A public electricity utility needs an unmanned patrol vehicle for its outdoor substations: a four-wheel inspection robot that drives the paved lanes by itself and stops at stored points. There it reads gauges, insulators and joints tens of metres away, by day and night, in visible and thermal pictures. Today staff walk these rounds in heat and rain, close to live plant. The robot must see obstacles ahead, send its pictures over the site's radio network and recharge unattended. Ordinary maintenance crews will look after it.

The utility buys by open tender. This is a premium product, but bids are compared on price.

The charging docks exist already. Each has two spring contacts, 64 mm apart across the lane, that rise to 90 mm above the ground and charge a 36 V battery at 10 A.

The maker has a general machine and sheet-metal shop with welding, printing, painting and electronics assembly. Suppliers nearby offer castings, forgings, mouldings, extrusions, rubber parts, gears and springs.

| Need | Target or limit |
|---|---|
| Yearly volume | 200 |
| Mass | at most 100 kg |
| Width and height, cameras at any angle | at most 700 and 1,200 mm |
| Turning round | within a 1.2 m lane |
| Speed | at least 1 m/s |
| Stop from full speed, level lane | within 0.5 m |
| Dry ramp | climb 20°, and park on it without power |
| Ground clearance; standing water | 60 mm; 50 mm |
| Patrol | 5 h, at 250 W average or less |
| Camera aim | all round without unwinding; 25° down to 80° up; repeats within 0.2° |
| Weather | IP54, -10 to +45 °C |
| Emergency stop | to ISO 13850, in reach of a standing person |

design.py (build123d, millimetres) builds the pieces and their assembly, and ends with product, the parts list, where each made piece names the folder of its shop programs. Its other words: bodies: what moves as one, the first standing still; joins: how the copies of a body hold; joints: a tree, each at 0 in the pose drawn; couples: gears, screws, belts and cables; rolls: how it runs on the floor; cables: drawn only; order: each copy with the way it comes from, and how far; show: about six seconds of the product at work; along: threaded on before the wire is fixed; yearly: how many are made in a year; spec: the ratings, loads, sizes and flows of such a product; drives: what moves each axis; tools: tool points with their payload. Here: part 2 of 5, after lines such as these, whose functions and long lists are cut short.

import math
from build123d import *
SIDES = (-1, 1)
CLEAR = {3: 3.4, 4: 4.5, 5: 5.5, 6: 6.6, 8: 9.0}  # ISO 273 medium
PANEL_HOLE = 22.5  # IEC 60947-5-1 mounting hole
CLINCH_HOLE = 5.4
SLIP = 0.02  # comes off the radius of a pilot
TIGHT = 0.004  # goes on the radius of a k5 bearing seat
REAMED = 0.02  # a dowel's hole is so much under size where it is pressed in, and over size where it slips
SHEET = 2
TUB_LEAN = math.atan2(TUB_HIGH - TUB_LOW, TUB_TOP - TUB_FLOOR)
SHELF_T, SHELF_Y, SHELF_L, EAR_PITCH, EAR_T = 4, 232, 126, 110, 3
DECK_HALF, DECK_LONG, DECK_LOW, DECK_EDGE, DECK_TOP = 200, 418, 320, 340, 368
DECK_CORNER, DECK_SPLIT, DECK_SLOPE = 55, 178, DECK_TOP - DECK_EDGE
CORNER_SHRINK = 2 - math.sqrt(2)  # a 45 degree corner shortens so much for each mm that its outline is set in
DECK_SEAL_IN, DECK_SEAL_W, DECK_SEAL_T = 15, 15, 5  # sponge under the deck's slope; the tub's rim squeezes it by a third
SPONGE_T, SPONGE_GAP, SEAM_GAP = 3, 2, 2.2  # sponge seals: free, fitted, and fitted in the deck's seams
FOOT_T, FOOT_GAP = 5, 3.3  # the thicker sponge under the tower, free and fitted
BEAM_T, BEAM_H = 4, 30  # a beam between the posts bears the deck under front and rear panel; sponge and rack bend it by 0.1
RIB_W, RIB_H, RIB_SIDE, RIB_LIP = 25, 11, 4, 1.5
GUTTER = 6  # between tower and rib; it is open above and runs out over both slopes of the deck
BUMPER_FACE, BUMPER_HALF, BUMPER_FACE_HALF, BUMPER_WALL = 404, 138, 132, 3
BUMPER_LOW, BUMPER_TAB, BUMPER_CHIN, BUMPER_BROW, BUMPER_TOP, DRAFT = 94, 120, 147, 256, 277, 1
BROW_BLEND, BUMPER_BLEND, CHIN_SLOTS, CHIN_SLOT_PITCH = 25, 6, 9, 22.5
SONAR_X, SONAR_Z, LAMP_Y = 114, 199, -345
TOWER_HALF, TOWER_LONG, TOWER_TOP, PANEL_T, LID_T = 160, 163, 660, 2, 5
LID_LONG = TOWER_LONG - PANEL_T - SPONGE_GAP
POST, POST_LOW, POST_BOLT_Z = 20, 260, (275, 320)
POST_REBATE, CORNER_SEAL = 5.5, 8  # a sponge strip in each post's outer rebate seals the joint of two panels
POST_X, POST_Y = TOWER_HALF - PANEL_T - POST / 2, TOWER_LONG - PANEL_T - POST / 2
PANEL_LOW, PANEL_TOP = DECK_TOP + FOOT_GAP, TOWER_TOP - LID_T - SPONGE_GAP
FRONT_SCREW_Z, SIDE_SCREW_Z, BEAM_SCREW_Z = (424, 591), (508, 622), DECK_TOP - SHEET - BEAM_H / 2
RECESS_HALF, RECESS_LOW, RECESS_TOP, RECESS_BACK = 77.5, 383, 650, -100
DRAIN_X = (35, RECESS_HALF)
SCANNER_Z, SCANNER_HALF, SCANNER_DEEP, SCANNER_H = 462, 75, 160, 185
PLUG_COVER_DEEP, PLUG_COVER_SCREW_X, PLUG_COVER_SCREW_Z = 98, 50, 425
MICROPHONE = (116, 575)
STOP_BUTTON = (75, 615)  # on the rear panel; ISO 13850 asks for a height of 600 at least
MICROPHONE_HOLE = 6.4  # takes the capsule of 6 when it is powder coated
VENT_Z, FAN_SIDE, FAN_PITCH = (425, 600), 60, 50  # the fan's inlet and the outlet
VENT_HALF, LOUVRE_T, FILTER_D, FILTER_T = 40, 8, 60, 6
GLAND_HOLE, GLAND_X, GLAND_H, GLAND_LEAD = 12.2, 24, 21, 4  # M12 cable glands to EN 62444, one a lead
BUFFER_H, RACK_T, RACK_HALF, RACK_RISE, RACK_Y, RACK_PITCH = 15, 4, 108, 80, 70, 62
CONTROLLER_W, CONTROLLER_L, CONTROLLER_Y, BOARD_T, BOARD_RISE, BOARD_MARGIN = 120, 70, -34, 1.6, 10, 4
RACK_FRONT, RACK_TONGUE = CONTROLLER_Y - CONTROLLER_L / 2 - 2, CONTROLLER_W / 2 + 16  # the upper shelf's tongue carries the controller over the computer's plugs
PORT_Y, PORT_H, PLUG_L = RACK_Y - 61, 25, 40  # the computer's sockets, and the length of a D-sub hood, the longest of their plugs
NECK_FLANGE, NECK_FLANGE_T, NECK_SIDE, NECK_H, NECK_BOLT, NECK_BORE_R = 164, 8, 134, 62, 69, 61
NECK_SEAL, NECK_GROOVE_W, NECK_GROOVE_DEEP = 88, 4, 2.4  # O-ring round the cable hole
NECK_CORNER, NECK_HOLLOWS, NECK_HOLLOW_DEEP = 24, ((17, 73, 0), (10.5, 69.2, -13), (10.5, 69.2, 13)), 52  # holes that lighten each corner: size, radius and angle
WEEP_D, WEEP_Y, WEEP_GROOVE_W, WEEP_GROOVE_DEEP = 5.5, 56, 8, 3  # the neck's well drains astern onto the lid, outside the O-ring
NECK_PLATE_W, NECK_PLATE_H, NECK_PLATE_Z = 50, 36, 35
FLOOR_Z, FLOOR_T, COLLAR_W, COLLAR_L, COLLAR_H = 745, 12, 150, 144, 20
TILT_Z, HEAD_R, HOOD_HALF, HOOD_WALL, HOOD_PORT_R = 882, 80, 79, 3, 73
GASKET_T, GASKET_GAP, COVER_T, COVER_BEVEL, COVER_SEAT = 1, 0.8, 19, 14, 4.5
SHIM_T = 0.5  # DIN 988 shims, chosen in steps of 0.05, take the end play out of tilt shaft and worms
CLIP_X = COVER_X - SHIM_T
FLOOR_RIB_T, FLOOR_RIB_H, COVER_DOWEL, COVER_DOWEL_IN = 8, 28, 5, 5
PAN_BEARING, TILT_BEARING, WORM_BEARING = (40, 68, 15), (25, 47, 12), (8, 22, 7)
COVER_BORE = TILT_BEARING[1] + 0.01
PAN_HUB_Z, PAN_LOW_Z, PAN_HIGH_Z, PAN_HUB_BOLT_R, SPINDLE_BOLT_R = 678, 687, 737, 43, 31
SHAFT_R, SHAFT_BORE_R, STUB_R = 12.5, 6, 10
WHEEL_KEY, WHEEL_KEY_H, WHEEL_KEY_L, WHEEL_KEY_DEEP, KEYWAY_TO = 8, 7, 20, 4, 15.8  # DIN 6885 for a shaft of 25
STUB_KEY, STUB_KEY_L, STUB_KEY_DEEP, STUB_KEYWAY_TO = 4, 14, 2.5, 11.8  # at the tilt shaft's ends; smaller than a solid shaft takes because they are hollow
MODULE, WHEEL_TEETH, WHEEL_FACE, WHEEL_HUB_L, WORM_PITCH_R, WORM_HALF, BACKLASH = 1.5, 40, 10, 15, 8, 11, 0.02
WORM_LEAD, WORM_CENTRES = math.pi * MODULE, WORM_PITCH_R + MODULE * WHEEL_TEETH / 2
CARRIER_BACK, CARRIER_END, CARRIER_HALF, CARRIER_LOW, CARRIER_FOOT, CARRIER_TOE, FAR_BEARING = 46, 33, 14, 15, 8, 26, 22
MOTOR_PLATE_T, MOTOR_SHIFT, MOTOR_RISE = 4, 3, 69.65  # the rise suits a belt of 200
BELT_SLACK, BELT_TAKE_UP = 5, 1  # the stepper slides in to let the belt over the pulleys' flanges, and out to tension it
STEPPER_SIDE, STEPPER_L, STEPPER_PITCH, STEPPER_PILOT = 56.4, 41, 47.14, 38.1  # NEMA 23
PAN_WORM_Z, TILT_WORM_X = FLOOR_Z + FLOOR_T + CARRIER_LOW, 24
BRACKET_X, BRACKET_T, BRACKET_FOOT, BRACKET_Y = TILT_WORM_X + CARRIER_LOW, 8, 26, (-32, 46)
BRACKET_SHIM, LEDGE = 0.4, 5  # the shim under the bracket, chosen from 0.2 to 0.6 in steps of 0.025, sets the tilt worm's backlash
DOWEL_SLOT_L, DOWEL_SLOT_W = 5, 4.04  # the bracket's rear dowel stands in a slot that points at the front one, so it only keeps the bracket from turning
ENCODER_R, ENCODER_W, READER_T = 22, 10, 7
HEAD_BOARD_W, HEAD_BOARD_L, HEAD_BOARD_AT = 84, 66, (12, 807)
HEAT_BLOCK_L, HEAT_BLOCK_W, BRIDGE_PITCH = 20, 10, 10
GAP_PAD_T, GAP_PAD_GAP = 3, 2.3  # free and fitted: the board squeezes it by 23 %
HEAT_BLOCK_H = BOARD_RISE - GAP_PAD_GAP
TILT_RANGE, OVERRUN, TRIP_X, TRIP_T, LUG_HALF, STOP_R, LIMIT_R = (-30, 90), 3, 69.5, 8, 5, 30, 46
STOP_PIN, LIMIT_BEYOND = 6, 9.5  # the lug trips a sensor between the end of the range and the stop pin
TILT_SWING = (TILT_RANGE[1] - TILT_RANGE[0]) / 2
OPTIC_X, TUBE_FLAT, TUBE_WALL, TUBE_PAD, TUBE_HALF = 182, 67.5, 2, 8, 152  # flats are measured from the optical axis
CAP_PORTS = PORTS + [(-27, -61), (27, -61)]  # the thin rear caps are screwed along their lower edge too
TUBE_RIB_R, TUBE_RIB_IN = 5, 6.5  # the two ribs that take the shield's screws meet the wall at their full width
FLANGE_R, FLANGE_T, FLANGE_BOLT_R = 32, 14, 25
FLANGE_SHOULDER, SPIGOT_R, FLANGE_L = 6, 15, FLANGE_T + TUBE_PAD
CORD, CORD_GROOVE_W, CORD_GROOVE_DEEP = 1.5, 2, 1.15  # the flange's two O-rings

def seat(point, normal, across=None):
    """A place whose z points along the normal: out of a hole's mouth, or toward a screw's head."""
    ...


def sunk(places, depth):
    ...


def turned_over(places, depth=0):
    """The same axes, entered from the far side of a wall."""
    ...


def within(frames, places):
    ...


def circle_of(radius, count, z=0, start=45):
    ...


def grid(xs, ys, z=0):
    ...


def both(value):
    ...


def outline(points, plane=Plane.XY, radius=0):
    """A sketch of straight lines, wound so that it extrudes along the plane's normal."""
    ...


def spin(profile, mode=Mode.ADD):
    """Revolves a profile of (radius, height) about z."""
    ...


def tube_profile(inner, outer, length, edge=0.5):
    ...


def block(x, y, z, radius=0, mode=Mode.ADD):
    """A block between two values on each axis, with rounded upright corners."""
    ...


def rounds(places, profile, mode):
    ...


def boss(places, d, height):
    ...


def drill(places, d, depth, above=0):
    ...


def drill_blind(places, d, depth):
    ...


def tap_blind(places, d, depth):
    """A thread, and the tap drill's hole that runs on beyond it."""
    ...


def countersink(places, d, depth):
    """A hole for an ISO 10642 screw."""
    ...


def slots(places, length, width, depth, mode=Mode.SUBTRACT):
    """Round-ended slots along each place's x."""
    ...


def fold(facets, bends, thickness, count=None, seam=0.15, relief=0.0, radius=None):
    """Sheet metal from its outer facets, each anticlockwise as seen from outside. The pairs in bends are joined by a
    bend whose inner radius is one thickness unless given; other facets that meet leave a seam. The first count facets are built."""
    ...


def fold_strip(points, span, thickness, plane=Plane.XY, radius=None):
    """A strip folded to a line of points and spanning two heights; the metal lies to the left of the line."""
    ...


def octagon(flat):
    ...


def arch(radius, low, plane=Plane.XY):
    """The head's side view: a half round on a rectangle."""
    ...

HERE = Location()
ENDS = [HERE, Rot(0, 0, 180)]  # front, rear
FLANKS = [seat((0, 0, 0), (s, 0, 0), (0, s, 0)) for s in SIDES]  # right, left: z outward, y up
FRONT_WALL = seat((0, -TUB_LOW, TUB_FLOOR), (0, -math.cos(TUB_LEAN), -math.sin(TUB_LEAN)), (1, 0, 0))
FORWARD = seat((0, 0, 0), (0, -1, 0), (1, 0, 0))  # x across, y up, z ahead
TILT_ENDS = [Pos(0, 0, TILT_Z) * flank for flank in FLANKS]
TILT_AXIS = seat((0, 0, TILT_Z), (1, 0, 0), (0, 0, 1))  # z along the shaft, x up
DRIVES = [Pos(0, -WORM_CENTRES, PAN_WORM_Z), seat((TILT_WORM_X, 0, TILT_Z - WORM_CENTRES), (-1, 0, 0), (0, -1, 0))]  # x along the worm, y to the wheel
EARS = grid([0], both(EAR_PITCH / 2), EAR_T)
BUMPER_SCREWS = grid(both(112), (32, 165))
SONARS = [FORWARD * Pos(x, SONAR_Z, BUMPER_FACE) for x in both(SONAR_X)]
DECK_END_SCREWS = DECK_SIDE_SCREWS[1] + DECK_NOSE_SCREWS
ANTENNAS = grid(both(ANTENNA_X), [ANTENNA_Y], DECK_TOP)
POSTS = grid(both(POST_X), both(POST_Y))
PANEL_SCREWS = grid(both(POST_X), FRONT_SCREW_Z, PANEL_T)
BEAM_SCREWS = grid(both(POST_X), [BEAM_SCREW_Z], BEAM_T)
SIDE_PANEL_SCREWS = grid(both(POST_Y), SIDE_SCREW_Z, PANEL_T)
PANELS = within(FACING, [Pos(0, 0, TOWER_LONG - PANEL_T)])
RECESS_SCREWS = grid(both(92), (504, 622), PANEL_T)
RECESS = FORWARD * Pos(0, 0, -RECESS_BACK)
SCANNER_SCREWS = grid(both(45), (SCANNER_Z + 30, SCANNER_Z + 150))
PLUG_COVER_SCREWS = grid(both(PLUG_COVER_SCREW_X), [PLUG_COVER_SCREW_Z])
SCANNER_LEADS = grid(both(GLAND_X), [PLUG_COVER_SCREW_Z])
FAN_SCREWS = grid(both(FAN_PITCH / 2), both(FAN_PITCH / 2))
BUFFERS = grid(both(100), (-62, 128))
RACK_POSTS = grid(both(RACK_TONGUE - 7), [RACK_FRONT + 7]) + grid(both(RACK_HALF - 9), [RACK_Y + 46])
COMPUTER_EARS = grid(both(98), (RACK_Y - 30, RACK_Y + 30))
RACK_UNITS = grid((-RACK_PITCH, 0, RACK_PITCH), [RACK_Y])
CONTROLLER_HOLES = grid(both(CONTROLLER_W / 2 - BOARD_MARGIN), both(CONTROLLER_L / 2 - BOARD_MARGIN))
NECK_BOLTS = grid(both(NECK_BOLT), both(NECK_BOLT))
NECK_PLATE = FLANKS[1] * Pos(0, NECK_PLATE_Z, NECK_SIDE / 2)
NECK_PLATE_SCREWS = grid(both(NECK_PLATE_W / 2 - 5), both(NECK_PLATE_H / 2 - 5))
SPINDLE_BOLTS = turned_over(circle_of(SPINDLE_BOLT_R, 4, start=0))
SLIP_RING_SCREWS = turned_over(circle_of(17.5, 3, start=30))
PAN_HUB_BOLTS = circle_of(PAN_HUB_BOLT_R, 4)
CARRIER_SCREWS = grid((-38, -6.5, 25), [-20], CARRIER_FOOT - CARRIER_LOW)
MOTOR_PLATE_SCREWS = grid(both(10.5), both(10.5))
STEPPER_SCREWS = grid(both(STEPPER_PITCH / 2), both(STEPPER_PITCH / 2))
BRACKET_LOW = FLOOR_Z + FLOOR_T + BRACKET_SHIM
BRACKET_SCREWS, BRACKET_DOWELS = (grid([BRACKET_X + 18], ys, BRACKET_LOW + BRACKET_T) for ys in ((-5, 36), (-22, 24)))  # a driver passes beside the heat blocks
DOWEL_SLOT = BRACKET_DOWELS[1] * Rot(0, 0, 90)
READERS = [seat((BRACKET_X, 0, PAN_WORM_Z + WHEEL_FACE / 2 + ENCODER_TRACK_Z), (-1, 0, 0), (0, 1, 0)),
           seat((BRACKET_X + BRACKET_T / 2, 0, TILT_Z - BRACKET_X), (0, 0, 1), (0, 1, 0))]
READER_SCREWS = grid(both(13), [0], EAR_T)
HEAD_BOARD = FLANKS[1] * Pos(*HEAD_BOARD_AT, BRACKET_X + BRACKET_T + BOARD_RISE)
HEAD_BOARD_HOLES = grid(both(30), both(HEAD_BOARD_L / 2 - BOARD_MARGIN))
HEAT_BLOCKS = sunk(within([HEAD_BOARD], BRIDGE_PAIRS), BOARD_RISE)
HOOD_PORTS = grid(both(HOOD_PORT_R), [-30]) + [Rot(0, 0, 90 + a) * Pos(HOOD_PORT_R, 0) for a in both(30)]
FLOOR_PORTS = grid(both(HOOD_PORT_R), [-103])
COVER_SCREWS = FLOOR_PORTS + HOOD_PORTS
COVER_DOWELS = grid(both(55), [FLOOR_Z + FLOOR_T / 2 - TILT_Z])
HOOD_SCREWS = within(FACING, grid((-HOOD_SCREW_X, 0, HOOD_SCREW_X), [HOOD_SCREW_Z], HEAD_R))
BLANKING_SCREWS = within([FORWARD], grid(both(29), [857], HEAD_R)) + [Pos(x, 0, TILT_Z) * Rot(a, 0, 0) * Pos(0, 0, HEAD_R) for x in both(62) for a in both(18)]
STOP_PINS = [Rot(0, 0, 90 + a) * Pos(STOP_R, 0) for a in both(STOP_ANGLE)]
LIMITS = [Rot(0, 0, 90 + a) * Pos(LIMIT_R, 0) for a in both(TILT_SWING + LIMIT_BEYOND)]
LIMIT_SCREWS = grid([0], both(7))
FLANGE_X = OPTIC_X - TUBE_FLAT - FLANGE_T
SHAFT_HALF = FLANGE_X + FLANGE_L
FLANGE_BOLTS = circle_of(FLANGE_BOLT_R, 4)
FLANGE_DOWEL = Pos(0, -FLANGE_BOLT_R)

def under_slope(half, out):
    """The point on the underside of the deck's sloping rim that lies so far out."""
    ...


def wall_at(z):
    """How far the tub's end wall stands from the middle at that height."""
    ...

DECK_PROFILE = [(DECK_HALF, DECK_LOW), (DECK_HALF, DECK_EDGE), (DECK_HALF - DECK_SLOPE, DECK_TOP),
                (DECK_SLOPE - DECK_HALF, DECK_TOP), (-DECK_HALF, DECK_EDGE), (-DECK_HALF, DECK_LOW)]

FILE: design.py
def deck_ring(inset, z, back=DECK_SPLIT + SEAM_GAP / 2):
    """The six corners of a deck end's outline, set in by so much."""
    x, y, corner = DECK_HALF - inset, DECK_LONG - inset, DECK_CORNER - inset * CORNER_SHRINK
    return [(-x, -back, z), (-x, corner - y, z), (corner - x, -y, z), (x - corner, -y, z), (x, corner - y, z), (x, -back, z)]


def fold_deck_end():
    """A top, five slopes and five skirts."""
    top, edge, low = deck_ring(DECK_SLOPE, DECK_TOP), deck_ring(0, DECK_EDGE), deck_ring(0, DECK_LOW)
    band = lambda under, over: [[under[k], under[k + 1], over[k + 1], over[k]] for k in range(5)]
    fold([top] + band(edge, top) + band(low, edge), [(0, k) for k in range(1, 6)] + [(k, k + 5) for k in range(1, 6)], SHEET, relief=0.3)  # the corners are welded shut and ground; here they stay seams
    drill(DECK_END_SCREWS, CLEAR[4], SHEET)


def make_deck_front():
    with BuildPart() as deck:
        fold_deck_end()
        drill([Pos(0, LAMP_Y, DECK_TOP)], PANEL_HOLE, SHEET)
    return deck.part


def make_deck_rear():
    with BuildPart() as deck:
        fold_deck_end()
        drill(within([ENDS[1]], ANTENNAS), 12.5, SHEET)
    return deck.part


def deck_seal_section():
    """Free, as (inset, height)."""
    _, z = under_slope(DECK_HALF, DECK_HALF - DECK_SEAL_IN)
    along, down = DECK_SEAL_W / math.sqrt(2), DECK_SEAL_T / math.sqrt(2)
    return [(DECK_SEAL_IN + a + b, z + a - b) for a, b in ((0, 0), (along, 0), (along, down), (0, down))]


def make_deck_seal():
    """Sponge strip stuck flat under one slope of the deck's middle"""
    with BuildPart() as seal:
        extrude(outline([(DECK_HALF - inset, z) for inset, z in deck_seal_section()], Plane.XZ), DECK_SPLIT, both=True)
    return seal.part


def make_deck_end_seal():
    """The same strip, mitred round a deck end"""
    mitres = zip(*[deck_ring(inset, z, DECK_SPLIT) for inset, z in deck_seal_section()])
    with BuildPart() as seal:
        loft([Face(Wire.make_polygon(mitre)) for mitre in mitres], ruled=True)
    return seal.part


def make_seam_seal():
    """Sponge strip on the edge of a deck end, under the rib"""
    with BuildPart() as seal:
        fold_strip(DECK_PROFILE, (DECK_SPLIT + SEAM_GAP / 2 - SPONGE_T, DECK_SPLIT + SEAM_GAP / 2), SHEET, Plane.XZ)
    return seal.part


RIB_BACK = TOWER_LONG + GUTTER


def make_seam_rib():
    """Laps over the seam between the deck's middle and one end."""
    def hoop(half, plane):
        return outline(half + [(-x, z) for x, z in half[::-1]], plane)

    def bevel(rise, y):
        lean = rise * math.tan(math.pi / 8)
        return hoop([(DECK_HALF + rise, DECK_LOW), (DECK_HALF + rise, DECK_EDGE + lean), (DECK_HALF - DECK_SLOPE + lean, DECK_TOP + rise)], Plane.XZ.offset(y)).face()

    back = Plane.XZ.offset(RIB_BACK)
    with BuildPart() as rib:
        extrude(hoop([(DECK_HALF + RIB_SIDE, DECK_LOW), (DECK_HALF + RIB_SIDE, DECK_EDGE + RIB_SIDE), (DECK_HALF - DECK_SLOPE + RIB_H * math.tan(math.pi / 8), DECK_TOP + RIB_H)], back), RIB_W)
        loft([bevel(RIB_LIP + RIB_W, RIB_BACK), bevel(RIB_LIP, RIB_BACK + RIB_W)], mode=Mode.INTERSECT)
        with BuildSketch(back) as deck:
            Polygon(*DECK_PROFILE, align=None)
            fillet(deck.vertices().filter_by(lambda v: v.Y > DECK_LOW), 2 * SHEET)
        extrude(amount=RIB_W, mode=Mode.SUBTRACT)
    return rib.part


def bumper_body(inset):
    """The faceted cover with the tab on its chin, as it stands on the tub's wall; with an inset, the room inside it."""
    def faceted(solid, *facets):
        for point, normal in facets:
            for s in SIDES if normal[0] else (1,):
                mirrored = lambda v: Vector(s * v[0], v[1], v[2])
                place = FRONT_WALL.inverse() * seat(mirrored(point), mirrored(normal)) * Pos(0, 0, -inset)
                solid = solid.split(Plane(place), Keep.BOTTOM)
        return solid

    y, low, top = -BUMPER_FACE, -wall_at(BUMPER_LOW), -wall_at(BUMPER_TOP)
    face, brow = ((0, y, 0), (0, -1, 0)), Vector(0, BUMPER_BROW - BUMPER_TOP, top - y).normalized()
    draft, blank = math.tan(math.radians(DRAFT)), Solid.make_box(400, 300, 120, Plane((-200, -30, 0)))
    shell = faceted(blank, face, ((0, low, BUMPER_LOW), (0, BUMPER_LOW - BUMPER_CHIN, y - low)), ((0, top, BUMPER_TOP), tuple(brow)))
    shell = shell.fillet(BROW_BLEND - inset, [shell.edges().filter_by(Axis.X).sort_by(Axis.Y)[-2]])
    shell = faceted(shell, ((BUMPER_HALF, low, BUMPER_LOW), (1, -draft * math.cos(TUB_LEAN), -draft * math.sin(TUB_LEAN))), ((BUMPER_FACE_HALF, y + 5, 0), (1, -0.2, 0)))
    shell = shell.fillet(BUMPER_BLEND - inset, [edge for edge in shell.edges() if abs(edge.center().X) > SONAR_X and edge.center().Z > 1])
    tab = faceted(blank, face, ((0, 0, BUMPER_TAB), (0, 0, -1)), ((30, 0, BUMPER_TAB), (4, 0, -1)), ((0, 0, BUMPER_CHIN + 15), (0, 0, 1)))
    return shell + tab


def bumper_moulding():
    """z points away from the tub's wall and out of the mould."""
    outer, inner, local = bumper_body(0), bumper_body(BUMPER_WALL), FRONT_WALL.inverse()
    with BuildSketch(Plane(local * FORWARD * Pos(0, SONAR_Z - 2, BUMPER_FACE - 1))) as panel:  # sunk panel and its two style lines
        RectangleRounded(124, 54, 3)
        with Locations((-78, 0), (78, 0)):
            SlotOverall(28, 3)
    with BuildPart() as bumper:
        add(outer)
        add(inner, mode=Mode.SUBTRACT)
        add([outer & Solid.make_cone(5, 5.8, 50).moved(place) for place in BUMPER_SCREWS])
        cores = [Solid.make_cone(2.3, 1.4, 50).moved(place) & inner for place in BUMPER_SCREWS]
        add(cores, mode=Mode.SUBTRACT)
        drill(turned_over(BUMPER_SCREWS), 5, 7)  # for heat-set inserts
        extrude(panel.sketch, 3, dir=(0, 0, 1), mode=Mode.SUBTRACT)
        with BuildSketch():
            with Locations((0, 18)), GridLocations(CHIN_SLOT_PITCH, 0, CHIN_SLOTS, 1):
                SlotOverall(14, 5)  # drains
        extrude(amount=30, taper=1, mode=Mode.SUBTRACT)
    return bumper.part


def make_bumper():
    with BuildPart() as bumper:
        add(bumper_moulding())
        drill(within([FRONT_WALL.inverse()], SONARS), 18.5, BUMPER_WALL)
    return bumper.part


# ---------------------------------------------------------------- tower: panels have x across, y up, z outward

def post_outline(grown=0, radius=0):
    """A square with four rebated corners."""
    far, near = POST / 2 + grown, POST / 2 - POST_REBATE + grown
    arm = [(near, -near), (far, -near), (far, near)]
    return outline([(c * x - s * y, s * x + c * y) for c, s in ((1, 0), (0, 1), (-1, 0), (0, -1)) for x, y in arm], radius=radius)


def post_section():
    """An extrusion round a screw port"""
    with BuildSketch() as section:
        add(post_outline())
        Circle(2.5, mode=Mode.SUBTRACT)
    return section.sketch


def make_post():
    with BuildPart() as post:
        extrude(post_section().moved(Pos(0, 0, POST_LOW)), TOWER_TOP - LID_T - POST_LOW)
        drill(within([FORWARD], grid([0], POST_BOLT_Z, POST / 2)), CLEAR[5], POST)
        drill(within([FORWARD], grid([0], (BEAM_SCREW_Z, *FRONT_SCREW_Z), POST / 2)), 4, POST)
        drill(within([FLANKS[1]], grid([0], SIDE_SCREW_Z, POST / 2)), 4, POST)
        drill([Pos(0, 0, TOWER_TOP - LID_T)], 6, 14)
    return post.part


def make_deck_beam():
    """Countersunk screws set its height on the posts, on which the panels hang too"""
    with BuildPart() as beam:
        block(both(POST_X + POST / 2), (BEAM_SCREW_Z - BEAM_H / 2, BEAM_SCREW_Z + BEAM_H / 2), (0, BEAM_T), 2)
        countersink(BEAM_SCREWS, 4, BEAM_T)
    return beam.part


def make_corner_seal():
    """Free; its corner at the origin lies in the post's rebate"""
    with BuildPart() as seal:
        block((0, CORNER_SEAL), (0, CORNER_SEAL), (DECK_TOP + FOOT_T, TOWER_TOP - LID_T - SPONGE_T))
    return seal.part


def make_front_panel():
    with BuildPart() as panel:
        block(both(TOWER_HALF), (PANEL_LOW, TOWER_TOP), (0, PANEL_T), 0.5)
        block(both(RECESS_HALF), (RECESS_LOW, RECESS_TOP), (0, PANEL_T), 3, Mode.SUBTRACT)
        drill(PANEL_SCREWS + RECESS_SCREWS, CLEAR[4], PANEL_T)
        drill([Pos(*MICROPHONE, PANEL_T)], MICROPHONE_HOLE, PANEL_T)
        for span in (DRAIN_X, [-x for x in DRAIN_X[::-1]]):  # the recess's floor drains here, into the gutter behind the rib
            block(span, (DECK_TOP, RECESS_LOW - 4), (0, PANEL_T), 2, Mode.SUBTRACT)
    return panel.part


def make_rear_panel():
    with BuildPart() as panel:
        block(both(TOWER_HALF), (PANEL_LOW, TOWER_TOP), (0, PANEL_T), 0.5)
        vents = grid([0], VENT_Z, PANEL_T)
        drill(PANEL_SCREWS + within(vents, FAN_SCREWS), CLEAR[4], PANEL_T)
        drill(vents, FAN_SIDE - 3, PANEL_T)
        drill([Pos(*STOP_BUTTON, PANEL_T)], PANEL_HOLE, PANEL_T)
    return panel.part


def make_side_panel():
    with BuildPart() as panel:
        block(both(TOWER_LONG - PANEL_T), (PANEL_LOW, PANEL_TOP), (0, PANEL_T), 0.5)
        drill(SIDE_PANEL_SCREWS, CLEAR[4], PANEL_T)
    return panel.part


def make_lid():
    with BuildPart() as lid:
        block(both(TOWER_HALF), both(LID_LONG), (-LID_T, 0), 0.5)
        drill(POSTS, CLEAR[6], LID_T)
        drill(NECK_BOLTS, CLEAR[8], LID_T)
        drill([HERE], 50, LID_T)
    return lid.part


def make_lid_seal():
    """Sponge strip on the lid's front or rear edge"""
    with BuildPart() as seal:
        block(both(TOWER_HALF), (-LID_LONG - SPONGE_T, -LID_LONG), (-LID_T, 0))
    return seal.part


def tower_gasket_plan(long):
    """Follows the edges of the panels, and grips the posts."""
    with BuildSketch() as plan:
        Rectangle(2 * TOWER_HALF, 2 * long)
        Rectangle(2 * TOWER_HALF - 20, 2 * long - 20, mode=Mode.SUBTRACT)
        with Locations(*grid(both(TOWER_HALF - 15), both(long - 15))):
            Rectangle(30, 30)
        add([post_outline(-0.3).moved(post) for post in POSTS], mode=Mode.SUBTRACT)
    return plan.sketch


def make_tower_gasket():
    """Lies on the deck, under the panels and the front edge of the recess's floor"""
    with BuildPart() as gasket:
        extrude(tower_gasket_plan(TOWER_LONG), FOOT_T)
    return gasket.part


def make_lid_gasket():
    """Lies under the lid, between front and rear panel; its tongue covers the scanner's recess"""
    long = TOWER_LONG - PANEL_T
    with BuildPart() as gasket:
        with BuildSketch():
            add(tower_gasket_plan(long))
            with Locations((0, (RECESS_BACK + 6 - long) / 2)):
                Rectangle(2 * RECESS_HALF + 12, long + RECESS_BACK + 6)
            with Locations(*grid(both(POST_X), both(long))):
                Rectangle(POST - 2 * POST_REBATE - 0.6, 2, mode=Mode.SUBTRACT)
        extrude(amount=SPONGE_T)
    return gasket.part


RECESS_FRONT, RECESS_WING = PANEL_T - TOWER_LONG, RECESS_HALF + 27


def make_scanner_bracket():
    """Lines the recess; the scanner's slots let it be levelled."""
    half = [(RECESS_HALF, RECESS_BACK), (RECESS_HALF, RECESS_FRONT), (RECESS_WING, RECESS_FRONT)]
    with BuildPart() as bracket:
        fold_strip([(-x, y) for x, y in half[::-1]] + half, (PANEL_LOW + SHEET, PANEL_TOP), SHEET)
        drill(sunk(within([PANELS[0]], RECESS_SCREWS), PANEL_T) + within([RECESS], PLUG_COVER_SCREWS), CLINCH_HOLE, SHEET)
        slots([RECESS * place * Rot(0, 0, 90) for place in SCANNER_SCREWS], 10, CLEAR[6], SHEET)
        drill(within([RECESS], SCANNER_LEADS), GLAND_HOLE, SHEET)
    return bracket.part


def make_recess_floor():
    """Welded under the bracket, so that the recess is a tray that is open only to the front"""
    ledge = 2 * SHEET
    half = [(RECESS_HALF + ledge, RECESS_BACK + ledge), (RECESS_HALF + ledge, RECESS_FRONT + ledge), (RECESS_WING, RECESS_FRONT + ledge), (RECESS_WING, RECESS_FRONT)]
    with BuildPart() as floor:
        extrude(outline([(-x, y) for x, y in half[::-1]] + half, Plane.XY.offset(PANEL_LOW), 1), SHEET)
    return floor.part


def plug_cover_body(inset):
    """With an inset, the room inside it."""
    with BuildPart() as body:
        with BuildSketch():
            with Locations((0, (RECESS_LOW + 1 + SCANNER_Z) / 2)):
                RectangleRounded(2 * (SCANNER_HALF - inset), SCANNER_Z - RECESS_LOW - 2 - 2 * inset, 8 - inset)
        extrude(amount=PLUG_COVER_DEEP - inset, taper=DRAFT)
        fillet(body.faces().sort_by(Axis.Z)[-1].edges(), 5 - inset)
    return body.part


PLUG_COVER_WELL = [(0, 3), (4, 3), (5.7, PLUG_COVER_DEEP), (0, PLUG_COVER_DEEP)]


def make_plug_cover():
    """Hides the scanner's plugs; x across, y up, z ahead."""
    with BuildPart() as cover:
        add(plug_cover_body(0))
        add(plug_cover_body(2.5), mode=Mode.SUBTRACT)
        extrude(outline([(-41, 0), (41, 0), (39, 50), (-39, 50)], Plane.XZ.offset(-SCANNER_Z)), 6, mode=Mode.SUBTRACT)  # the plugs come in here
        rounds(PLUG_COVER_SCREWS, [(0, 0), (6, 0), (7.7, PLUG_COVER_DEEP - 1), (0, PLUG_COVER_DEEP - 1)], Mode.ADD)
        rounds(PLUG_COVER_SCREWS, PLUG_COVER_WELL, Mode.SUBTRACT)
        drill(sunk(PLUG_COVER_SCREWS, -3), CLEAR[4], 3)
        relief = [(s * x, PLUG_COVER_SCREW_Z + z) for s in SIDES for x, z in ((56, -32), (34, 8), (12, 20))[::s]]  # a sunk arch between the screws
        extrude(outline(relief, Plane.XY.offset(PLUG_COVER_DEEP), 4), -0.6, taper=20, mode=Mode.SUBTRACT)
    return cover.part


def make_vent_cover():
    """Louvres that shed rain, over a pocket for the filter mat"""
    top = FILTER_T + LOUVRE_T
    with BuildPart() as cover:
        block(both(VENT_HALF), both(VENT_HALF), (0, top), 5)
        chamfer(cover.faces().sort_by(Axis.Z)[-1].edges(), 1.5)
        drill(turned_over([HERE]), FILTER_D, FILTER_T)
        for y in range(-28, 22, 7):  # the lowest drains the pocket
            half = math.sqrt((FILTER_D / 2) ** 2 - y * y)
            extrude(outline([(y - 2, FILTER_T), (y + 2, FILTER_T), (y + 2 - LOUVRE_T, top), (y - 2 - LOUVRE_T, top)], Plane.YZ), round(0.85 * half), both=True, mode=Mode.SUBTRACT)
        drill(sunk(FAN_SCREWS, -top), CLEAR[4], top)
    return cover.part


def make_vent_gasket():
    with BuildPart() as gasket:
        block(both(VENT_HALF), both(VENT_HALF), (0, GASKET_T), 5)
        drill([Pos(0, 0, GASKET_T)], FILTER_D, GASKET_T)
        drill(sunk(FAN_SCREWS, -GASKET_T), CLEAR[4], GASKET_T)
    return gasket.part


def make_electronics_tray():
    """Carries the computer; its front half is left to the plugs"""
    with BuildPart() as tray:
        block(both(RACK_HALF), (RACK_FRONT - 2, RACK_Y + 65), (-RACK_T, 0), 6)
        drill(BUFFERS, CLEAR[4], RACK_T)
        drill(RACK_POSTS + COMPUTER_EARS, 4, RACK_T)
        for span in ((RACK_FRONT + 19, PORT_Y - 1), (RACK_Y - 48, RACK_Y + 48)):
            block(both(82), span, (-RACK_T, 0), 12, Mode.SUBTRACT)
    return tray.part


def make_radio_shelf():
    """The leads rise on both sides of its tongue"""
    half = [(RACK_TONGUE, RACK_FRONT), (RACK_TONGUE, RACK_Y - 63), (RACK_HALF, RACK_Y - 63), (RACK_HALF, RACK_Y + 63)]
    with BuildPart() as shelf:
        extrude(outline([(-x, y) for x, y in half[::-1]] + half, radius=6), -RACK_T)
        drill(RACK_POSTS, CLEAR[4], RACK_T)
        drill(sunk(within(RACK_UNITS, EARS), EAR_T), 4, RACK_T)
        drill(within([Pos(0, CONTROLLER_Y)], CONTROLLER_HOLES), 3, RACK_T)
        slots([unit * Rot(0, 0, 90) for unit in RACK_UNITS], 88, 40, RACK_T)
        block(both(48), (CONTROLLER_Y - 26, CONTROLLER_Y + 30), (-RACK_T, 0), 12, Mode.SUBTRACT)
    return shelf.part


def make_controller_board():
    with BuildPart() as board:
        block(both(CONTROLLER_W / 2), both(CONTROLLER_L / 2), (0, BOARD_T))
        drill(sunk(CONTROLLER_HOLES, -BOARD_T), 3.2, BOARD_T)
    return board.part


# ---------------------------------------------------------------- neck and pan axis

SPINDLE_LOW, SPINDLE_FLANGE = NECK_FLANGE_T / 2, 2 * NECK_FLANGE_T
SPINDLE_SEAT, SPINDLE_STEP = PAN_LOW_Z - TOWER_TOP, PAN_HIGH_Z + PAN_BEARING[2] - TOWER_TOP - 0.5
SPINDLE_NUT = PAN_WORM_Z + WHEEL_FACE / 2 + ENCODER_W - TOWER_TOP
SPINDLE = [(11.5, SPINDLE_LOW, 0.5), (23 - SLIP, SPINDLE_LOW, 0.5), (23 - SLIP, NECK_FLANGE_T), (37, NECK_FLANGE_T, 0.5), (37, SPINDLE_FLANGE, 0.5), (22.5, SPINDLE_FLANGE),
           (22.5, SPINDLE_SEAT, 1), (PAN_BEARING[0] / 2 + TIGHT, SPINDLE_SEAT), (PAN_BEARING[0] / 2 + TIGHT, SPINDLE_STEP, 1), (SHAFT_R - 0.01, SPINDLE_STEP),
           (SHAFT_R - 0.01, SPINDLE_NUT - 3), (11.4, SPINDLE_NUT - 3), (11.4, SPINDLE_NUT - 0.5), (SHAFT_R, SPINDLE_NUT - 0.5), (SHAFT_R, SPINDLE_NUT + 6, 1),
           (SHAFT_BORE_R, SPINDLE_NUT + 6, 0.5), (SHAFT_BORE_R, 73.3), (11.5, 70)]

PAN_HUB_H, PAN_SEAT = FLOOR_Z - PAN_HUB_Z, PAN_LOW_Z - PAN_HUB_Z
PAN_HUB = [(31, 0, 0.5), (39, 0, 1), (39, PAN_HUB_H - 8), (49.5, PAN_HUB_H - 8, 0.5), (49.5, PAN_HUB_H, 0.5), (PAN_BEARING[1] / 2, PAN_HUB_H, 0.7),
           (PAN_BEARING[1] / 2, PAN_SEAT), (31, PAN_SEAT)]
PAN_SPAN = PAN_HIGH_Z - PAN_LOW_Z - PAN_BEARING[2]
SPINDLE_SPACER = tube_profile(PAN_BEARING[0] / 2 + 0.1, 23, PAN_SPAN)
PAN_HUB_SPACER = tube_profile(31, PAN_BEARING[1] / 2 - 0.1, PAN_SPAN)
WHEEL_KEY_Z = -7.5  # the key's middle, from the middle of the teeth


def keyseat(z):
    """A seat for a worm wheel's key on the +x side of its shaft."""
    slots([seat((SHAFT_R + 1, 0, z), (1, 0, 0), (0, 0, 1))], WHEEL_KEY_L, WHEEL_KEY, WHEEL_KEY_DEEP + 1)


def make_neck():
    with BuildPart() as neck:
        block(both(NECK_FLANGE / 2), both(NECK_FLANGE / 2), (0, NECK_FLANGE_T), 10)
        block(both(NECK_SIDE / 2), both(NECK_SIDE / 2), (0, NECK_H), NECK_CORNER)
        chamfer(neck.faces().sort_by(Axis.Z)[-1].edges(), 1.5)
        boss([Pos(0, 0, NECK_H)], 2 * NECK_BORE_R + 8, 10)  # rain lip inside the head's collar
        drill([Pos(0, 0, NECK_H + 10)], 2 * NECK_BORE_R, NECK_H + 10 - NECK_FLANGE_T)
        drill([Pos(0, 0, NECK_FLANGE_T)], 46, NECK_FLANGE_T)
        for d, radius, angle in NECK_HOLLOWS:
            drill_blind(turned_over(circle_of(radius, 4, start=45 + angle)), d, NECK_HOLLOW_DEEP)
        drill(sunk(NECK_BOLTS, -NECK_FLANGE_T), CLEAR[8], NECK_FLANGE_T)
        countersink(SPINDLE_BOLTS, 5, NECK_FLANGE_T)
        tap_blind(within([NECK_PLATE], NECK_PLATE_SCREWS), 3, 5)
        spin([(NECK_SEAL / 2 + r, z) for r, z in ((0, 0), (NECK_GROOVE_W, 0), (NECK_GROOVE_W, NECK_GROOVE_DEEP), (0, NECK_GROOVE_DEEP))], Mode.SUBTRACT)
        with BuildSketch():
            SlotCenterPoint((0, NECK_FLANGE / 2), (0, WEEP_Y), WEEP_GROOVE_W)
        extrude(amount=WEEP_GROOVE_DEEP, mode=Mode.SUBTRACT)
        drill([Pos(0, WEEP_Y, NECK_FLANGE_T)], WEEP_D, NECK_FLANGE_T)
    return neck.part


def make_neck_plate():
    with BuildPart() as plate:
        block(both(NECK_PLATE_W / 2), both(NECK_PLATE_H / 2), (0, SHEET), 3)
        drill(sunk(NECK_PLATE_SCREWS, -SHEET), CLEAR[3], SHEET)
    return plate.part


def make_spindle():
    with BuildPart() as spindle:
        spin(SPINDLE)
        keyseat(PAN_WORM_Z + WHEEL_KEY_Z - TOWER_TOP)
        drill(sunk(SPINDLE_BOLTS, NECK_FLANGE_T), 5, NECK_FLANGE_T)
        tap_blind(sunk(SLIP_RING_SCREWS, SPINDLE_LOW), 3, 7)
    return spindle.part


def make_pan_hub():
    with BuildPart() as hub:
        spin(PAN_HUB)
        drill(sunk(PAN_HUB_BOLTS, -PAN_HUB_H), 5, 8)
    return hub.part


def make_spindle_spacer():
    with BuildPart() as ring:
        spin(SPINDLE_SPACER)
    return ring.part


def make_pan_hub_spacer():
    with BuildPart() as ring:
        spin(PAN_HUB_SPACER)
    return ring.part


def make_head_floor():
    """Carries the head's drives and, on dowels, both side covers; its collar skirts the neck."""
    down, inside = Pos(0, 0, -FLOOR_Z), HEAD_R - HOOD_WALL - 0.1
    with BuildPart() as floor:
        block(both(HOOD_HALF), both(HEAD_R - 1), (0, FLOOR_T))
        chamfer(floor.edges().filter_by(Axis.X).group_by(Axis.Z)[0], 5)
        block(both(COLLAR_W / 2), both(COLLAR_L / 2), (-COLLAR_H, 0), 10)
        for span in ((-inside, FLOOR_RIB_T - inside), (inside - FLOOR_RIB_T, inside)):
            block(both(HOOD_HALF), span, (FLOOR_T, FLOOR_T + FLOOR_RIB_H))
        with BuildSketch() as corners:  # pockets that lighten the collar
            Rectangle(COLLAR_W - 6, COLLAR_L - 6)
            Circle(NECK_BORE_R + 8, mode=Mode.SUBTRACT)
            Rectangle(COLLAR_W, 76, mode=Mode.SUBTRACT)
            Rectangle(82, COLLAR_L, mode=Mode.SUBTRACT)
            fillet(corners.vertices(), 5.5)
        extrude(amount=-COLLAR_H, mode=Mode.SUBTRACT)
        seat_top, bore = PAN_HIGH_Z + PAN_BEARING[2] - FLOOR_Z, PAN_BEARING[1] / 2
        spin([(0, -COLLAR_H), (NECK_BORE_R + 5, -COLLAR_H), (NECK_BORE_R + 5, 0), (bore, 0, 0.7), (bore, seat_top), (30, seat_top), (30, FLOOR_T), (0, FLOOR_T)], Mode.SUBTRACT)
        drill(sunk(PAN_HUB_BOLTS, -FLOOR_T), 9.5, 5.5)
        drill(sunk(PAN_HUB_BOLTS, -FLOOR_T), CLEAR[5], FLOOR_T)
        tap_blind(within([down * DRIVES[0]], sunk(CARRIER_SCREWS, CARRIER_FOOT)), 5, 8.5)
        tap_blind(within([down], sunk(BRACKET_SCREWS, BRACKET_T + BRACKET_SHIM)), 5, 8.5)
        drill_blind(within([down], sunk(BRACKET_DOWELS, BRACKET_T + BRACKET_SHIM)), 4 - REAMED, 8)
        drill(within([down], sunk(HOOD_SCREWS, HEAD_R - inside)), 3, FLOOR_RIB_T)
        ends = [down * end * Pos(0, 0, HOOD_HALF) for end in TILT_ENDS]
        tap_blind(within(ends, FLOOR_PORTS), 4, 12)
        drill_blind(within(ends, COVER_DOWELS), COVER_DOWEL - REAMED, 11.5)
        slots([FORWARD * Pos(0, -4, COLLAR_L / 2)], 34, 5, 3)  # drip slot
    return floor.part


def hood_section(plane=Plane.XY):
    """An arch with four screw ports."""
    low = FLOOR_Z + FLOOR_T - TILT_Z
    with BuildSketch(plane) as section:
        add(arch(HEAD_R, low))
        add(arch(HEAD_R - HOOD_WALL, low), mode=Mode.SUBTRACT)
        with Locations(*HOOD_PORTS):
            Circle(5)
    return section.sketch


def make_hood():
    """x fore and aft, y up from the tilt axis, z along it; its ends are milled to the floor's width."""
    local = TILT_ENDS[1].inverse()
    with BuildPart() as hood:
        extrude(hood_section(), HOOD_HALF, both=True)
        tap_blind(within([HERE, Rot(0, 180, 0)], sunk(HOOD_PORTS, -HOOD_HALF)), 4, 12)
        drill(within([local], HOOD_SCREWS), CLEAR[3], HOOD_WALL)
        drill(within([local], BLANKING_SCREWS), 3, HOOD_WALL + 0.5)  # for a name plate and a top carrier
    return hood.part


def make_side_cover():
    """Holds a tilt bearing's outer ring in a sliding fit, H7."""
    low = FLOOR_Z - TILT_Z
    with BuildPart() as cover:
        extrude(arch(HEAD_R, low), COVER_T)
        chamfer(cover.faces().sort_by(Axis.Z)[-1].edges(), COVER_BEVEL)
        with BuildSketch() as pocket:
            add(arch(HEAD_R - 16, low + 16))
            Circle(36, mode=Mode.SUBTRACT)
            with Locations(*LIMITS):
                Rectangle(50, 24, mode=Mode.SUBTRACT)
            fillet([v for v in pocket.vertices() if abs(v.Y) > 0.01], 6.5)
        extrude(amount=COVER_T - 3, mode=Mode.SUBTRACT)
        outward = [port * Rot(0, 0, 180 * (port.position.X < -HOOD_PORT_R + 1)) * Pos(10, 0, COVER_T) for port in COVER_SCREWS]
        slots(outward, 30, 10, COVER_T - COVER_SEAT)
        boss(turned_over(COVER_SCREWS), 9, GASKET_GAP)  # they stand through the gasket, so the cover is clamped through metal
        drill(sunk(COVER_SCREWS, -COVER_SEAT), CLEAR[4], COVER_SEAT + GASKET_GAP)
        drill_blind(turned_over(COVER_DOWELS), COVER_DOWEL + REAMED, COVER_DOWEL_IN + 1)
        bore, deep = COVER_BORE / 2, TILT_BEARING[2]
        spin([(0, 0), (bore + 0.7, 0), (bore, 0.7), (bore, deep), (20, deep), (20, COVER_T - 0.5), (20.5, COVER_T), (0, COVER_T)], Mode.SUBTRACT)
        drill_blind(turned_over(STOP_PINS), STOP_PIN - REAMED, 9)
        tap_blind(turned_over(within(LIMITS, LIMIT_SCREWS)), 3, 7.5)
    return cover.part


def make_head_gasket():
    low = FLOOR_Z - TILT_Z
    with BuildPart() as gasket:
        extrude(arch(HEAD_R, low), GASKET_T)
        extrude(arch(HEAD_R - 14, low + FLOOR_T), GASKET_T, mode=Mode.SUBTRACT)
        drill(sunk(COVER_SCREWS, -GASKET_T), 9.2, GASKET_T)
        drill(sunk(COVER_DOWELS, -GASKET_T), COVER_DOWEL + 0.2, GASKET_T)
    return gasket.part


# ---------------------------------------------------------------- worm drive, the same for pan and tilt

WORM_TIP_R, WORM_ROOT_R, WORM_NECK_R, JOURNAL_R = WORM_PITCH_R + MODULE, WORM_PITCH_R - 1.25 * MODULE, 5.75, WORM_BEARING[0] / 2
NEAR_BEARING, PULLEY_AT, WORM_END = CARRIER_BACK - SHIM_T - WORM_BEARING[2], CARRIER_BACK + MOTOR_PLATE_T + 0.5, CARRIER_BACK + 21
WORM = [(0, -FAR_BEARING - WORM_BEARING[2]), (JOURNAL_R + TIGHT, -FAR_BEARING - WORM_BEARING[2], 0.5), (JOURNAL_R + TIGHT, -FAR_BEARING), (WORM_NECK_R, -FAR_BEARING),
        (WORM_NECK_R, -WORM_HALF), (WORM_TIP_R, -WORM_HALF), (WORM_TIP_R, WORM_HALF), (WORM_NECK_R, WORM_HALF), (WORM_NECK_R, NEAR_BEARING),
        (JOURNAL_R + TIGHT, NEAR_BEARING), (JOURNAL_R + TIGHT, CARRIER_BACK + 1), (JOURNAL_R - 0.01, CARRIER_BACK + 2), (JOURNAL_R - 0.01, WORM_END, 0.5), (0, WORM_END)]
FLANK = math.radians(20)
WORM_GROOVE = WORM_LEAD / 2 + BACKLASH - 2 * 1.25 * MODULE * math.tan(FLANK)  # width at the root
WHEEL_R, WHEEL_HUB_R, WHEEL_LOW = MODULE * WHEEL_TEETH / 2, 23, -WHEEL_FACE / 2 - WHEEL_HUB_L
WHEEL_OUTER_R, WHEEL_WINDOW = WHEEL_R + 1.5 * MODULE, FAR_BEARING + 1
WHEEL_SET_SCREW = seat((WHEEL_HUB_R, 0, -12.5), (1, 0, 0))


def make_worm():
    """Single start, right hand; a groove faces +x at z = 0."""
    rise = 1.25 * MODULE + MODULE + 0.3
    mouth = WORM_GROOVE / 2 + rise * math.tan(FLANK)
    groove = outline([(WORM_ROOT_R, -WORM_GROOVE / 2), (WORM_ROOT_R + rise, -mouth), (WORM_ROOT_R + rise, mouth), (WORM_ROOT_R, WORM_GROOVE / 2)], Plane.XZ)
    turn = Solid.sweep(groove.face(), Wire([Edge.make_helix(WORM_LEAD, WORM_LEAD, WORM_PITCH_R)]), is_frenet=True)
    with BuildPart() as worm:
        add(Solid.revolve(outline(WORM, Plane.XZ).face(), 360, Axis.Z).rotate(Axis.Z, 100))
        for k in range(-3, 3):
            add(turn.moved(Pos(0, 0, k * WORM_LEAD)), mode=Mode.SUBTRACT, clean=False)
        block((JOURNAL_R - 0.5, JOURNAL_R + 1), both(JOURNAL_R), (PULLEY_AT, WORM_END), mode=Mode.SUBTRACT)  # flat for the pulley's screw
    return worm.part


def wheel_flank(z, side):
    """From root to tip, the flank that the worm generates at a height z of the wheel, as (radius, degrees from the middle of its gap)."""
    screw, points = WORM_LEAD / (2 * math.pi), []
    reach = math.sqrt((WORM_TIP_R + 0.2 * MODULE) ** 2 - z * z)
    tip = min(WHEEL_OUTER_R, WORM_CENTRES - math.sqrt((WORM_PITCH_R - MODULE) ** 2 - z * z))
    while not points or points[-1][0] < tip:
        r = math.hypot(reach, z)
        along = side * (WORM_LEAD / 4 + BACKLASH - (r - WORM_PITCH_R) * math.tan(FLANK)) + screw * math.atan2(z, reach)
        slope = -side * math.tan(FLANK) * reach / r - screw * z / r ** 2
        contact = (WORM_PITCH_R - reach) / slope
        points.append((math.hypot(contact, WORM_CENTRES - reach), math.degrees(math.atan2(contact, WORM_CENTRES - reach) - (contact - along) / WHEEL_R)))
        reach -= 0.002
    return points[points.index(min(points)):]


def make_worm_wheel():
    """Throated and hobbed radially, so that it meets the worm along a line."""
    def teeth(z):
        flanks = {side: wheel_flank(z, side) for side in SIDES}
        root = WORM_CENTRES - math.sqrt((WORM_TIP_R + 0.25 * MODULE) ** 2 - z * z)
        at = lambda k, r, angle: Vector(r, 0, z).rotate(Axis.Z, 360 * (k + 0.5) / WHEEL_TEETH + angle)
        flank = lambda k, side: [at(k, *flanks[side][n]) for n in (0, len(flanks[side]) * 2 // 3, -1)]
        bottom = (flanks[-1][0][1] + flanks[1][0][1]) / 2
        return Wire([edge for k in range(WHEEL_TEETH) for edge in (
            Edge.make_three_point_arc(*flank(k, -1)[::-1]), Edge.make_three_point_arc(flank(k, -1)[0], at(k, root, bottom), flank(k, 1)[0]),
            Edge.make_three_point_arc(*flank(k, 1)), Edge.make_line(flank(k, 1)[-1], flank(k + 1, -1)[-1]))])

    with BuildPart() as wheel:
        add(Solid.make_loft([teeth(WHEEL_FACE * k / 4) for k in range(-2, 3)]))
        spin([(0, WHEEL_LOW), (WHEEL_HUB_R, WHEEL_LOW, 0.5), (WHEEL_HUB_R, 0), (0, 0)])
        spin([(0, WHEEL_LOW), (SHAFT_R + 0.5, WHEEL_LOW), (SHAFT_R, WHEEL_LOW + 0.5), (SHAFT_R, WHEEL_FACE / 2 - 0.5), (SHAFT_R + 0.5, WHEEL_FACE / 2), (0, WHEEL_FACE / 2)], Mode.SUBTRACT)
        block((0, KEYWAY_TO), both(WHEEL_KEY / 2), (WHEEL_LOW, WHEEL_FACE / 2), mode=Mode.SUBTRACT)
        drill([WHEEL_SET_SCREW], 4, WHEEL_HUB_R - SHAFT_R)
    return wheel.part


def make_worm_carrier():
    """For pan, the slots in its foot set the backlash; for tilt, its toe stands on the bracket's ledge. Three M5 hold it by friction with three times the tooth force of a stall at the stepper's full 2 A."""
    mouth, bore = seat((-CARRIER_BACK, 0, 0), (-1, 0, 0), (0, 1, 0)), WORM_BEARING[1] / 2
    deep = CARRIER_BACK + FAR_BEARING + WORM_BEARING[2]
    with BuildPart() as carrier:
        block((-CARRIER_BACK, CARRIER_END), both(CARRIER_HALF), (-CARRIER_LOW, CARRIER_HALF))
        block((-CARRIER_BACK, CARRIER_END), (-CARRIER_TOE, 0), (-CARRIER_LOW, CARRIER_FOOT - CARRIER_LOW))
        block(both(WHEEL_WINDOW), (6, 30), (-CARRIER_LOW, CARRIER_HALF), 5.5, Mode.SUBTRACT)  # the wheel reaches in here
        rounds([mouth], [(0, 0), (bore + 0.5, 0), (bore, -0.5), (bore, -deep), (8, -deep), (8, -deep - 5), (0, -deep - 5)], Mode.SUBTRACT)
        tap_blind(within([mouth], MOTOR_PLATE_SCREWS), 3, 7.5)
        slots([place * Rot(0, 0, 90) for place in CARRIER_SCREWS], CLEAR[5] + 1.5, CLEAR[5], CARRIER_FOOT)
    return carrier.part


def make_motor_plate():
    """Also holds the worm's bearings in; the stepper's slots tension the belt. It is turned over for the tilt drive."""
    half, travel = STEPPER_SIDE / 2 + 0.3, BELT_SLACK + BELT_TAKE_UP
    left, right, low, top = MOTOR_SHIFT - half, MOTOR_SHIFT + half, MOTOR_RISE - half - BELT_SLACK, MOTOR_RISE + half + BELT_TAKE_UP
    motor = Pos(MOTOR_SHIFT, (low + top) / 2, MOTOR_PLATE_T) * Rot(0, 0, 90)
    with BuildPart() as plate:
        side = CARRIER_HALF + 1.5
        extrude(outline([(-side, -CARRIER_LOW), (side, -CARRIER_LOW), (side, side), (right, low), (right, top), (left, top), (left, low), (-side, side)], radius=3), MOTOR_PLATE_T)
        drill([Pos(0, 0, MOTOR_PLATE_T)], 18, MOTOR_PLATE_T)
        drill(sunk(MOTOR_PLATE_SCREWS, -MOTOR_PLATE_T), CLEAR[3], MOTOR_PLATE_T)
        slots([motor], STEPPER_PILOT + 0.2 + travel, STEPPER_PILOT + 0.2, MOTOR_PLATE_T)
        slots(within([motor], STEPPER_SCREWS), CLEAR[4] + travel, CLEAR[4], MOTOR_PLATE_T)
    return plate.part


BRACKET_TOP, LEDGE_Z = TILT_Z - BRACKET_X, TILT_Z - WORM_CENTRES - CARRIER_TOE
BRACKET = [(BRACKET_X, BRACKET_LOW), (BRACKET_X + BRACKET_FOOT, BRACKET_LOW), (BRACKET_X + BRACKET_FOOT, BRACKET_LOW + BRACKET_T),
           (BRACKET_X + BRACKET_T, BRACKET_LOW + BRACKET_T), (BRACKET_X + BRACKET_T, BRACKET_TOP), (BRACKET_X, BRACKET_TOP),
           (BRACKET_X, LEDGE_Z), (BRACKET_X - LEDGE, LEDGE_Z), (BRACKET_X - LEDGE, LEDGE_Z - LEDGE), (BRACKET_X, LEDGE_Z - LEDGE)]


def make_gear_bracket():
    """Carries the tilt drive on a ledge that takes the teeth's parting force, both encoder readers, and the head board, whose heat it leads into the floor."""
    with BuildPart() as bracket:
        extrude(outline(BRACKET, Plane.XZ.offset(-BRACKET_Y[1])), BRACKET_Y[1] - BRACKET_Y[0])
        drill(BRACKET_SCREWS, CLEAR[5], BRACKET_T)
        drill(BRACKET_DOWELS[:1], 4 + REAMED, BRACKET_T)
        slots([DOWEL_SLOT], DOWEL_SLOT_L, DOWEL_SLOT_W, BRACKET_T)
        drill(within([DRIVES[1]], sunk(CARRIER_SCREWS, CARRIER_FOOT)), 5, BRACKET_T)
        drill(HEAT_BLOCKS, CLEAR[3], BRACKET_T)
        drill(sunk(within([HEAD_BOARD], HEAD_BOARD_HOLES), BOARD_RISE) + sunk(within(READERS[:1], READER_SCREWS), EAR_T), 3, BRACKET_T)
        tap_blind(sunk(within(READERS[1:], READER_SCREWS), EAR_T), 3, 6.5)
    return bracket.part


def make_bracket_shim():
    with BuildPart() as shim:
        block((BRACKET_X, BRACKET_X + BRACKET_FOOT), BRACKET_Y, (BRACKET_LOW - BRACKET_SHIM, BRACKET_LOW), 1)
        drill(sunk(BRACKET_SCREWS, BRACKET_T), CLEAR[5], BRACKET_SHIM)
        drill(sunk(BRACKET_DOWELS, BRACKET_T), CLEAR[4], BRACKET_SHIM)
    return shim.part


def make_heat_block():
    """Stands on the gear bracket behind a pair of stepper bridges; it is faced to the height that squeezes their pad."""
    with BuildPart() as body:
        block(both(HEAT_BLOCK_L / 2), both(HEAT_BLOCK_W / 2), (0, HEAT_BLOCK_H), 1)
        drill(turned_over([HERE]), 3, HEAT_BLOCK_H)
    return body.part


def make_gap_pad():
    """Free."""
    with BuildPart() as pad:
        block(both(HEAT_BLOCK_L / 2), both(HEAT_BLOCK_W / 2), (0, GAP_PAD_T))
    return pad.part


def make_head_board():
    with BuildPart() as board:
        block(both(HEAD_BOARD_W / 2), both(HEAD_BOARD_L / 2), (0, BOARD_T))
        drill(sunk(HEAD_BOARD_HOLES, -BOARD_T), 3.2, BOARD_T)
    return board.part


# ---------------------------------------------------------------- tilt axis

CLIP_GROOVE = [(SHAFT_R - 0.01, CLIP_X - 1.3), (11.95, CLIP_X - 1.3), (11.95, CLIP_X), (SHAFT_R + TIGHT, CLIP_X)]  # DIN 471
SHOULDER_X = FLANGE_X + FLANGE_SHOULDER
SHAFT_END = [*CLIP_GROOVE, (SHAFT_R + TIGHT, CLIP_X + TILT_BEARING[2]), (SHAFT_R - 0.01, CLIP_X + TILT_BEARING[2] + 1), (SHAFT_R - 0.01, SHOULDER_X, 0.8),
             (STUB_R - 0.005, SHOULDER_X), (STUB_R - 0.005, SHAFT_HALF, 0.5), (SHAFT_BORE_R, SHAFT_HALF, 1)]
TILT_SHAFT = SHAFT_END + [(p[0], -p[1], *p[2:]) for p in SHAFT_END[::-1]]
LEAD_SLOT_X, FLANGE_KEY_X = 59, (SHOULDER_X + SHAFT_HALF) / 2
SHAFT_SEAL_Z, SPIGOT_SEAL_Z = 2.8, FLANGE_T + TUBE_PAD / 2


def cord_groove(r, deep, z):
    return [(r, z - CORD_GROOVE_W / 2), (r + deep, z - CORD_GROOVE_W / 2), (r + deep, z + CORD_GROOVE_W / 2), (r, z + CORD_GROOVE_W / 2)]


TILT_FLANGE = [(SHAFT_R, 0, 0.5), (FLANGE_R, 0, 0.5), (FLANGE_R, FLANGE_T, 0.5), (SPIGOT_R - SLIP, FLANGE_T), *cord_groove(SPIGOT_R - SLIP, -CORD_GROOVE_DEEP, SPIGOT_SEAL_Z),
               (SPIGOT_R - SLIP, FLANGE_L, 0.5), (STUB_R, FLANGE_L, 0.5), (STUB_R, FLANGE_SHOULDER, 0.5), (SHAFT_R, FLANGE_SHOULDER),
               *cord_groove(SHAFT_R, CORD_GROOVE_DEEP, SHAFT_SEAL_Z)[::-1]]
FLANGE_SET_SCREWS = [Rot(0, 0, turn) * seat((FLANGE_R, 0, 10), (1, 0, 0)) for turn in (90, 180)]  # on the key, and in a hole of the shaft
FLANGE_PIN_DEEP = 1.5
TRIP_R = 19
TRIP_SEAT = Pos(0, 0, TRIP_X) * Rot(0, 0, TILT_RANGE[0] + TILT_SWING)  # the lug stands upright at mid range
TRIP_SET_SCREW = seat((-TRIP_R, 0, TRIP_T / 2), (-1, 0, 0))


def make_tilt_shaft():
    with BuildPart() as shaft:
        spin(TILT_SHAFT)
        keyseat(TILT_WORM_X + WHEEL_KEY_Z)
        for z in both(FLANGE_KEY_X):
            slots([seat((STUB_R + 1, 0, z), (1, 0, 0), (0, 0, 1))], STUB_KEY_L, STUB_KEY, STUB_KEY_DEEP + 1)
        pins = [TILT_AXIS.inverse() * end * Pos(0, 0, FLANGE_X) * FLANGE_SET_SCREWS[1] for end in TILT_ENDS]
        drill_blind(sunk(pins, FLANGE_R - STUB_R), 5.1, FLANGE_PIN_DEEP)  # a screw stands in each and holds its flange against the shoulder
        slots([seat((SHAFT_R + 1, 0, LEAD_SLOT_X), (1, 0, 0), (0, 0, 1))], 21, 10, SHAFT_R)  # the camera leads go in here
        drill_blind(sunk([TRIP_SEAT * TRIP_SET_SCREW], TRIP_R - SHAFT_R), 4.2, 3.15)  # the trip ring's screw stands in here as a pin
    return shaft.part


def make_trip_ring():
    """Its lug passes the limit sensors and meets the stop pins"""
    with BuildPart() as ring:
        with BuildSketch() as plan:
            Circle(TRIP_R)
            with Locations((TRIP_R, 0)):
                Rectangle(2 * TRIP_R, 2 * LUG_HALF)
            fillet(plan.vertices().filter_by(lambda v: abs(abs(v.Y) - LUG_HALF) < 0.01), 3.5)
        extrude(amount=TRIP_T)
        drill([Pos(0, 0, TRIP_T)], 2 * SHAFT_R + REAMED, TRIP_T)
        drill([TRIP_SET_SCREW], 4, 8)
    return ring.part


def make_tilt_flange():
    """z points from the head to the housing; O-rings seal it on the shaft and in the housing."""
    with BuildPart() as flange:
        spin(TILT_FLANGE)
        block(both(STUB_KEY / 2), (0, STUB_KEYWAY_TO), (0, FLANGE_L), mode=Mode.SUBTRACT)
        drill(turned_over(FLANGE_BOLTS), 9.5, 6)
        drill(turned_over(FLANGE_BOLTS), CLEAR[5], FLANGE_T)
        drill(turned_over([FLANGE_DOWEL]), 4 - REAMED, FLANGE_T)
        drill(FLANGE_SET_SCREWS, 5, FLANGE_R - STUB_R + 1)
    return flange.part


# ---------------------------------------------------------------- camera housings: x across, y up, z along the optical axis

def tube_room(plane=Plane.XY):
    """The hollow of the extrusion, round its screw ports and the pad for the tilt flange."""
    with BuildSketch(plane) as room:
        Polygon(*octagon(TUBE_FLAT - TUBE_WALL), align=None)
        with Locations((TUBE_FLAT, 0)):
            Rectangle(2 * TUBE_PAD, 56, mode=Mode.SUBTRACT)
        with Locations(*CAP_PORTS, (TUBE_RIB_IN - TUBE_FLAT, 0)):
            Circle(TUBE_RIB_R, mode=Mode.SUBTRACT)
        with PolarLocations(TUBE_FLAT, 2, start_angle=90, angular_range=180):
            Rectangle(2 * TUBE_RIB_IN, 2 * TUBE_RIB_R, mode=Mode.SUBTRACT)
    return room.sketch
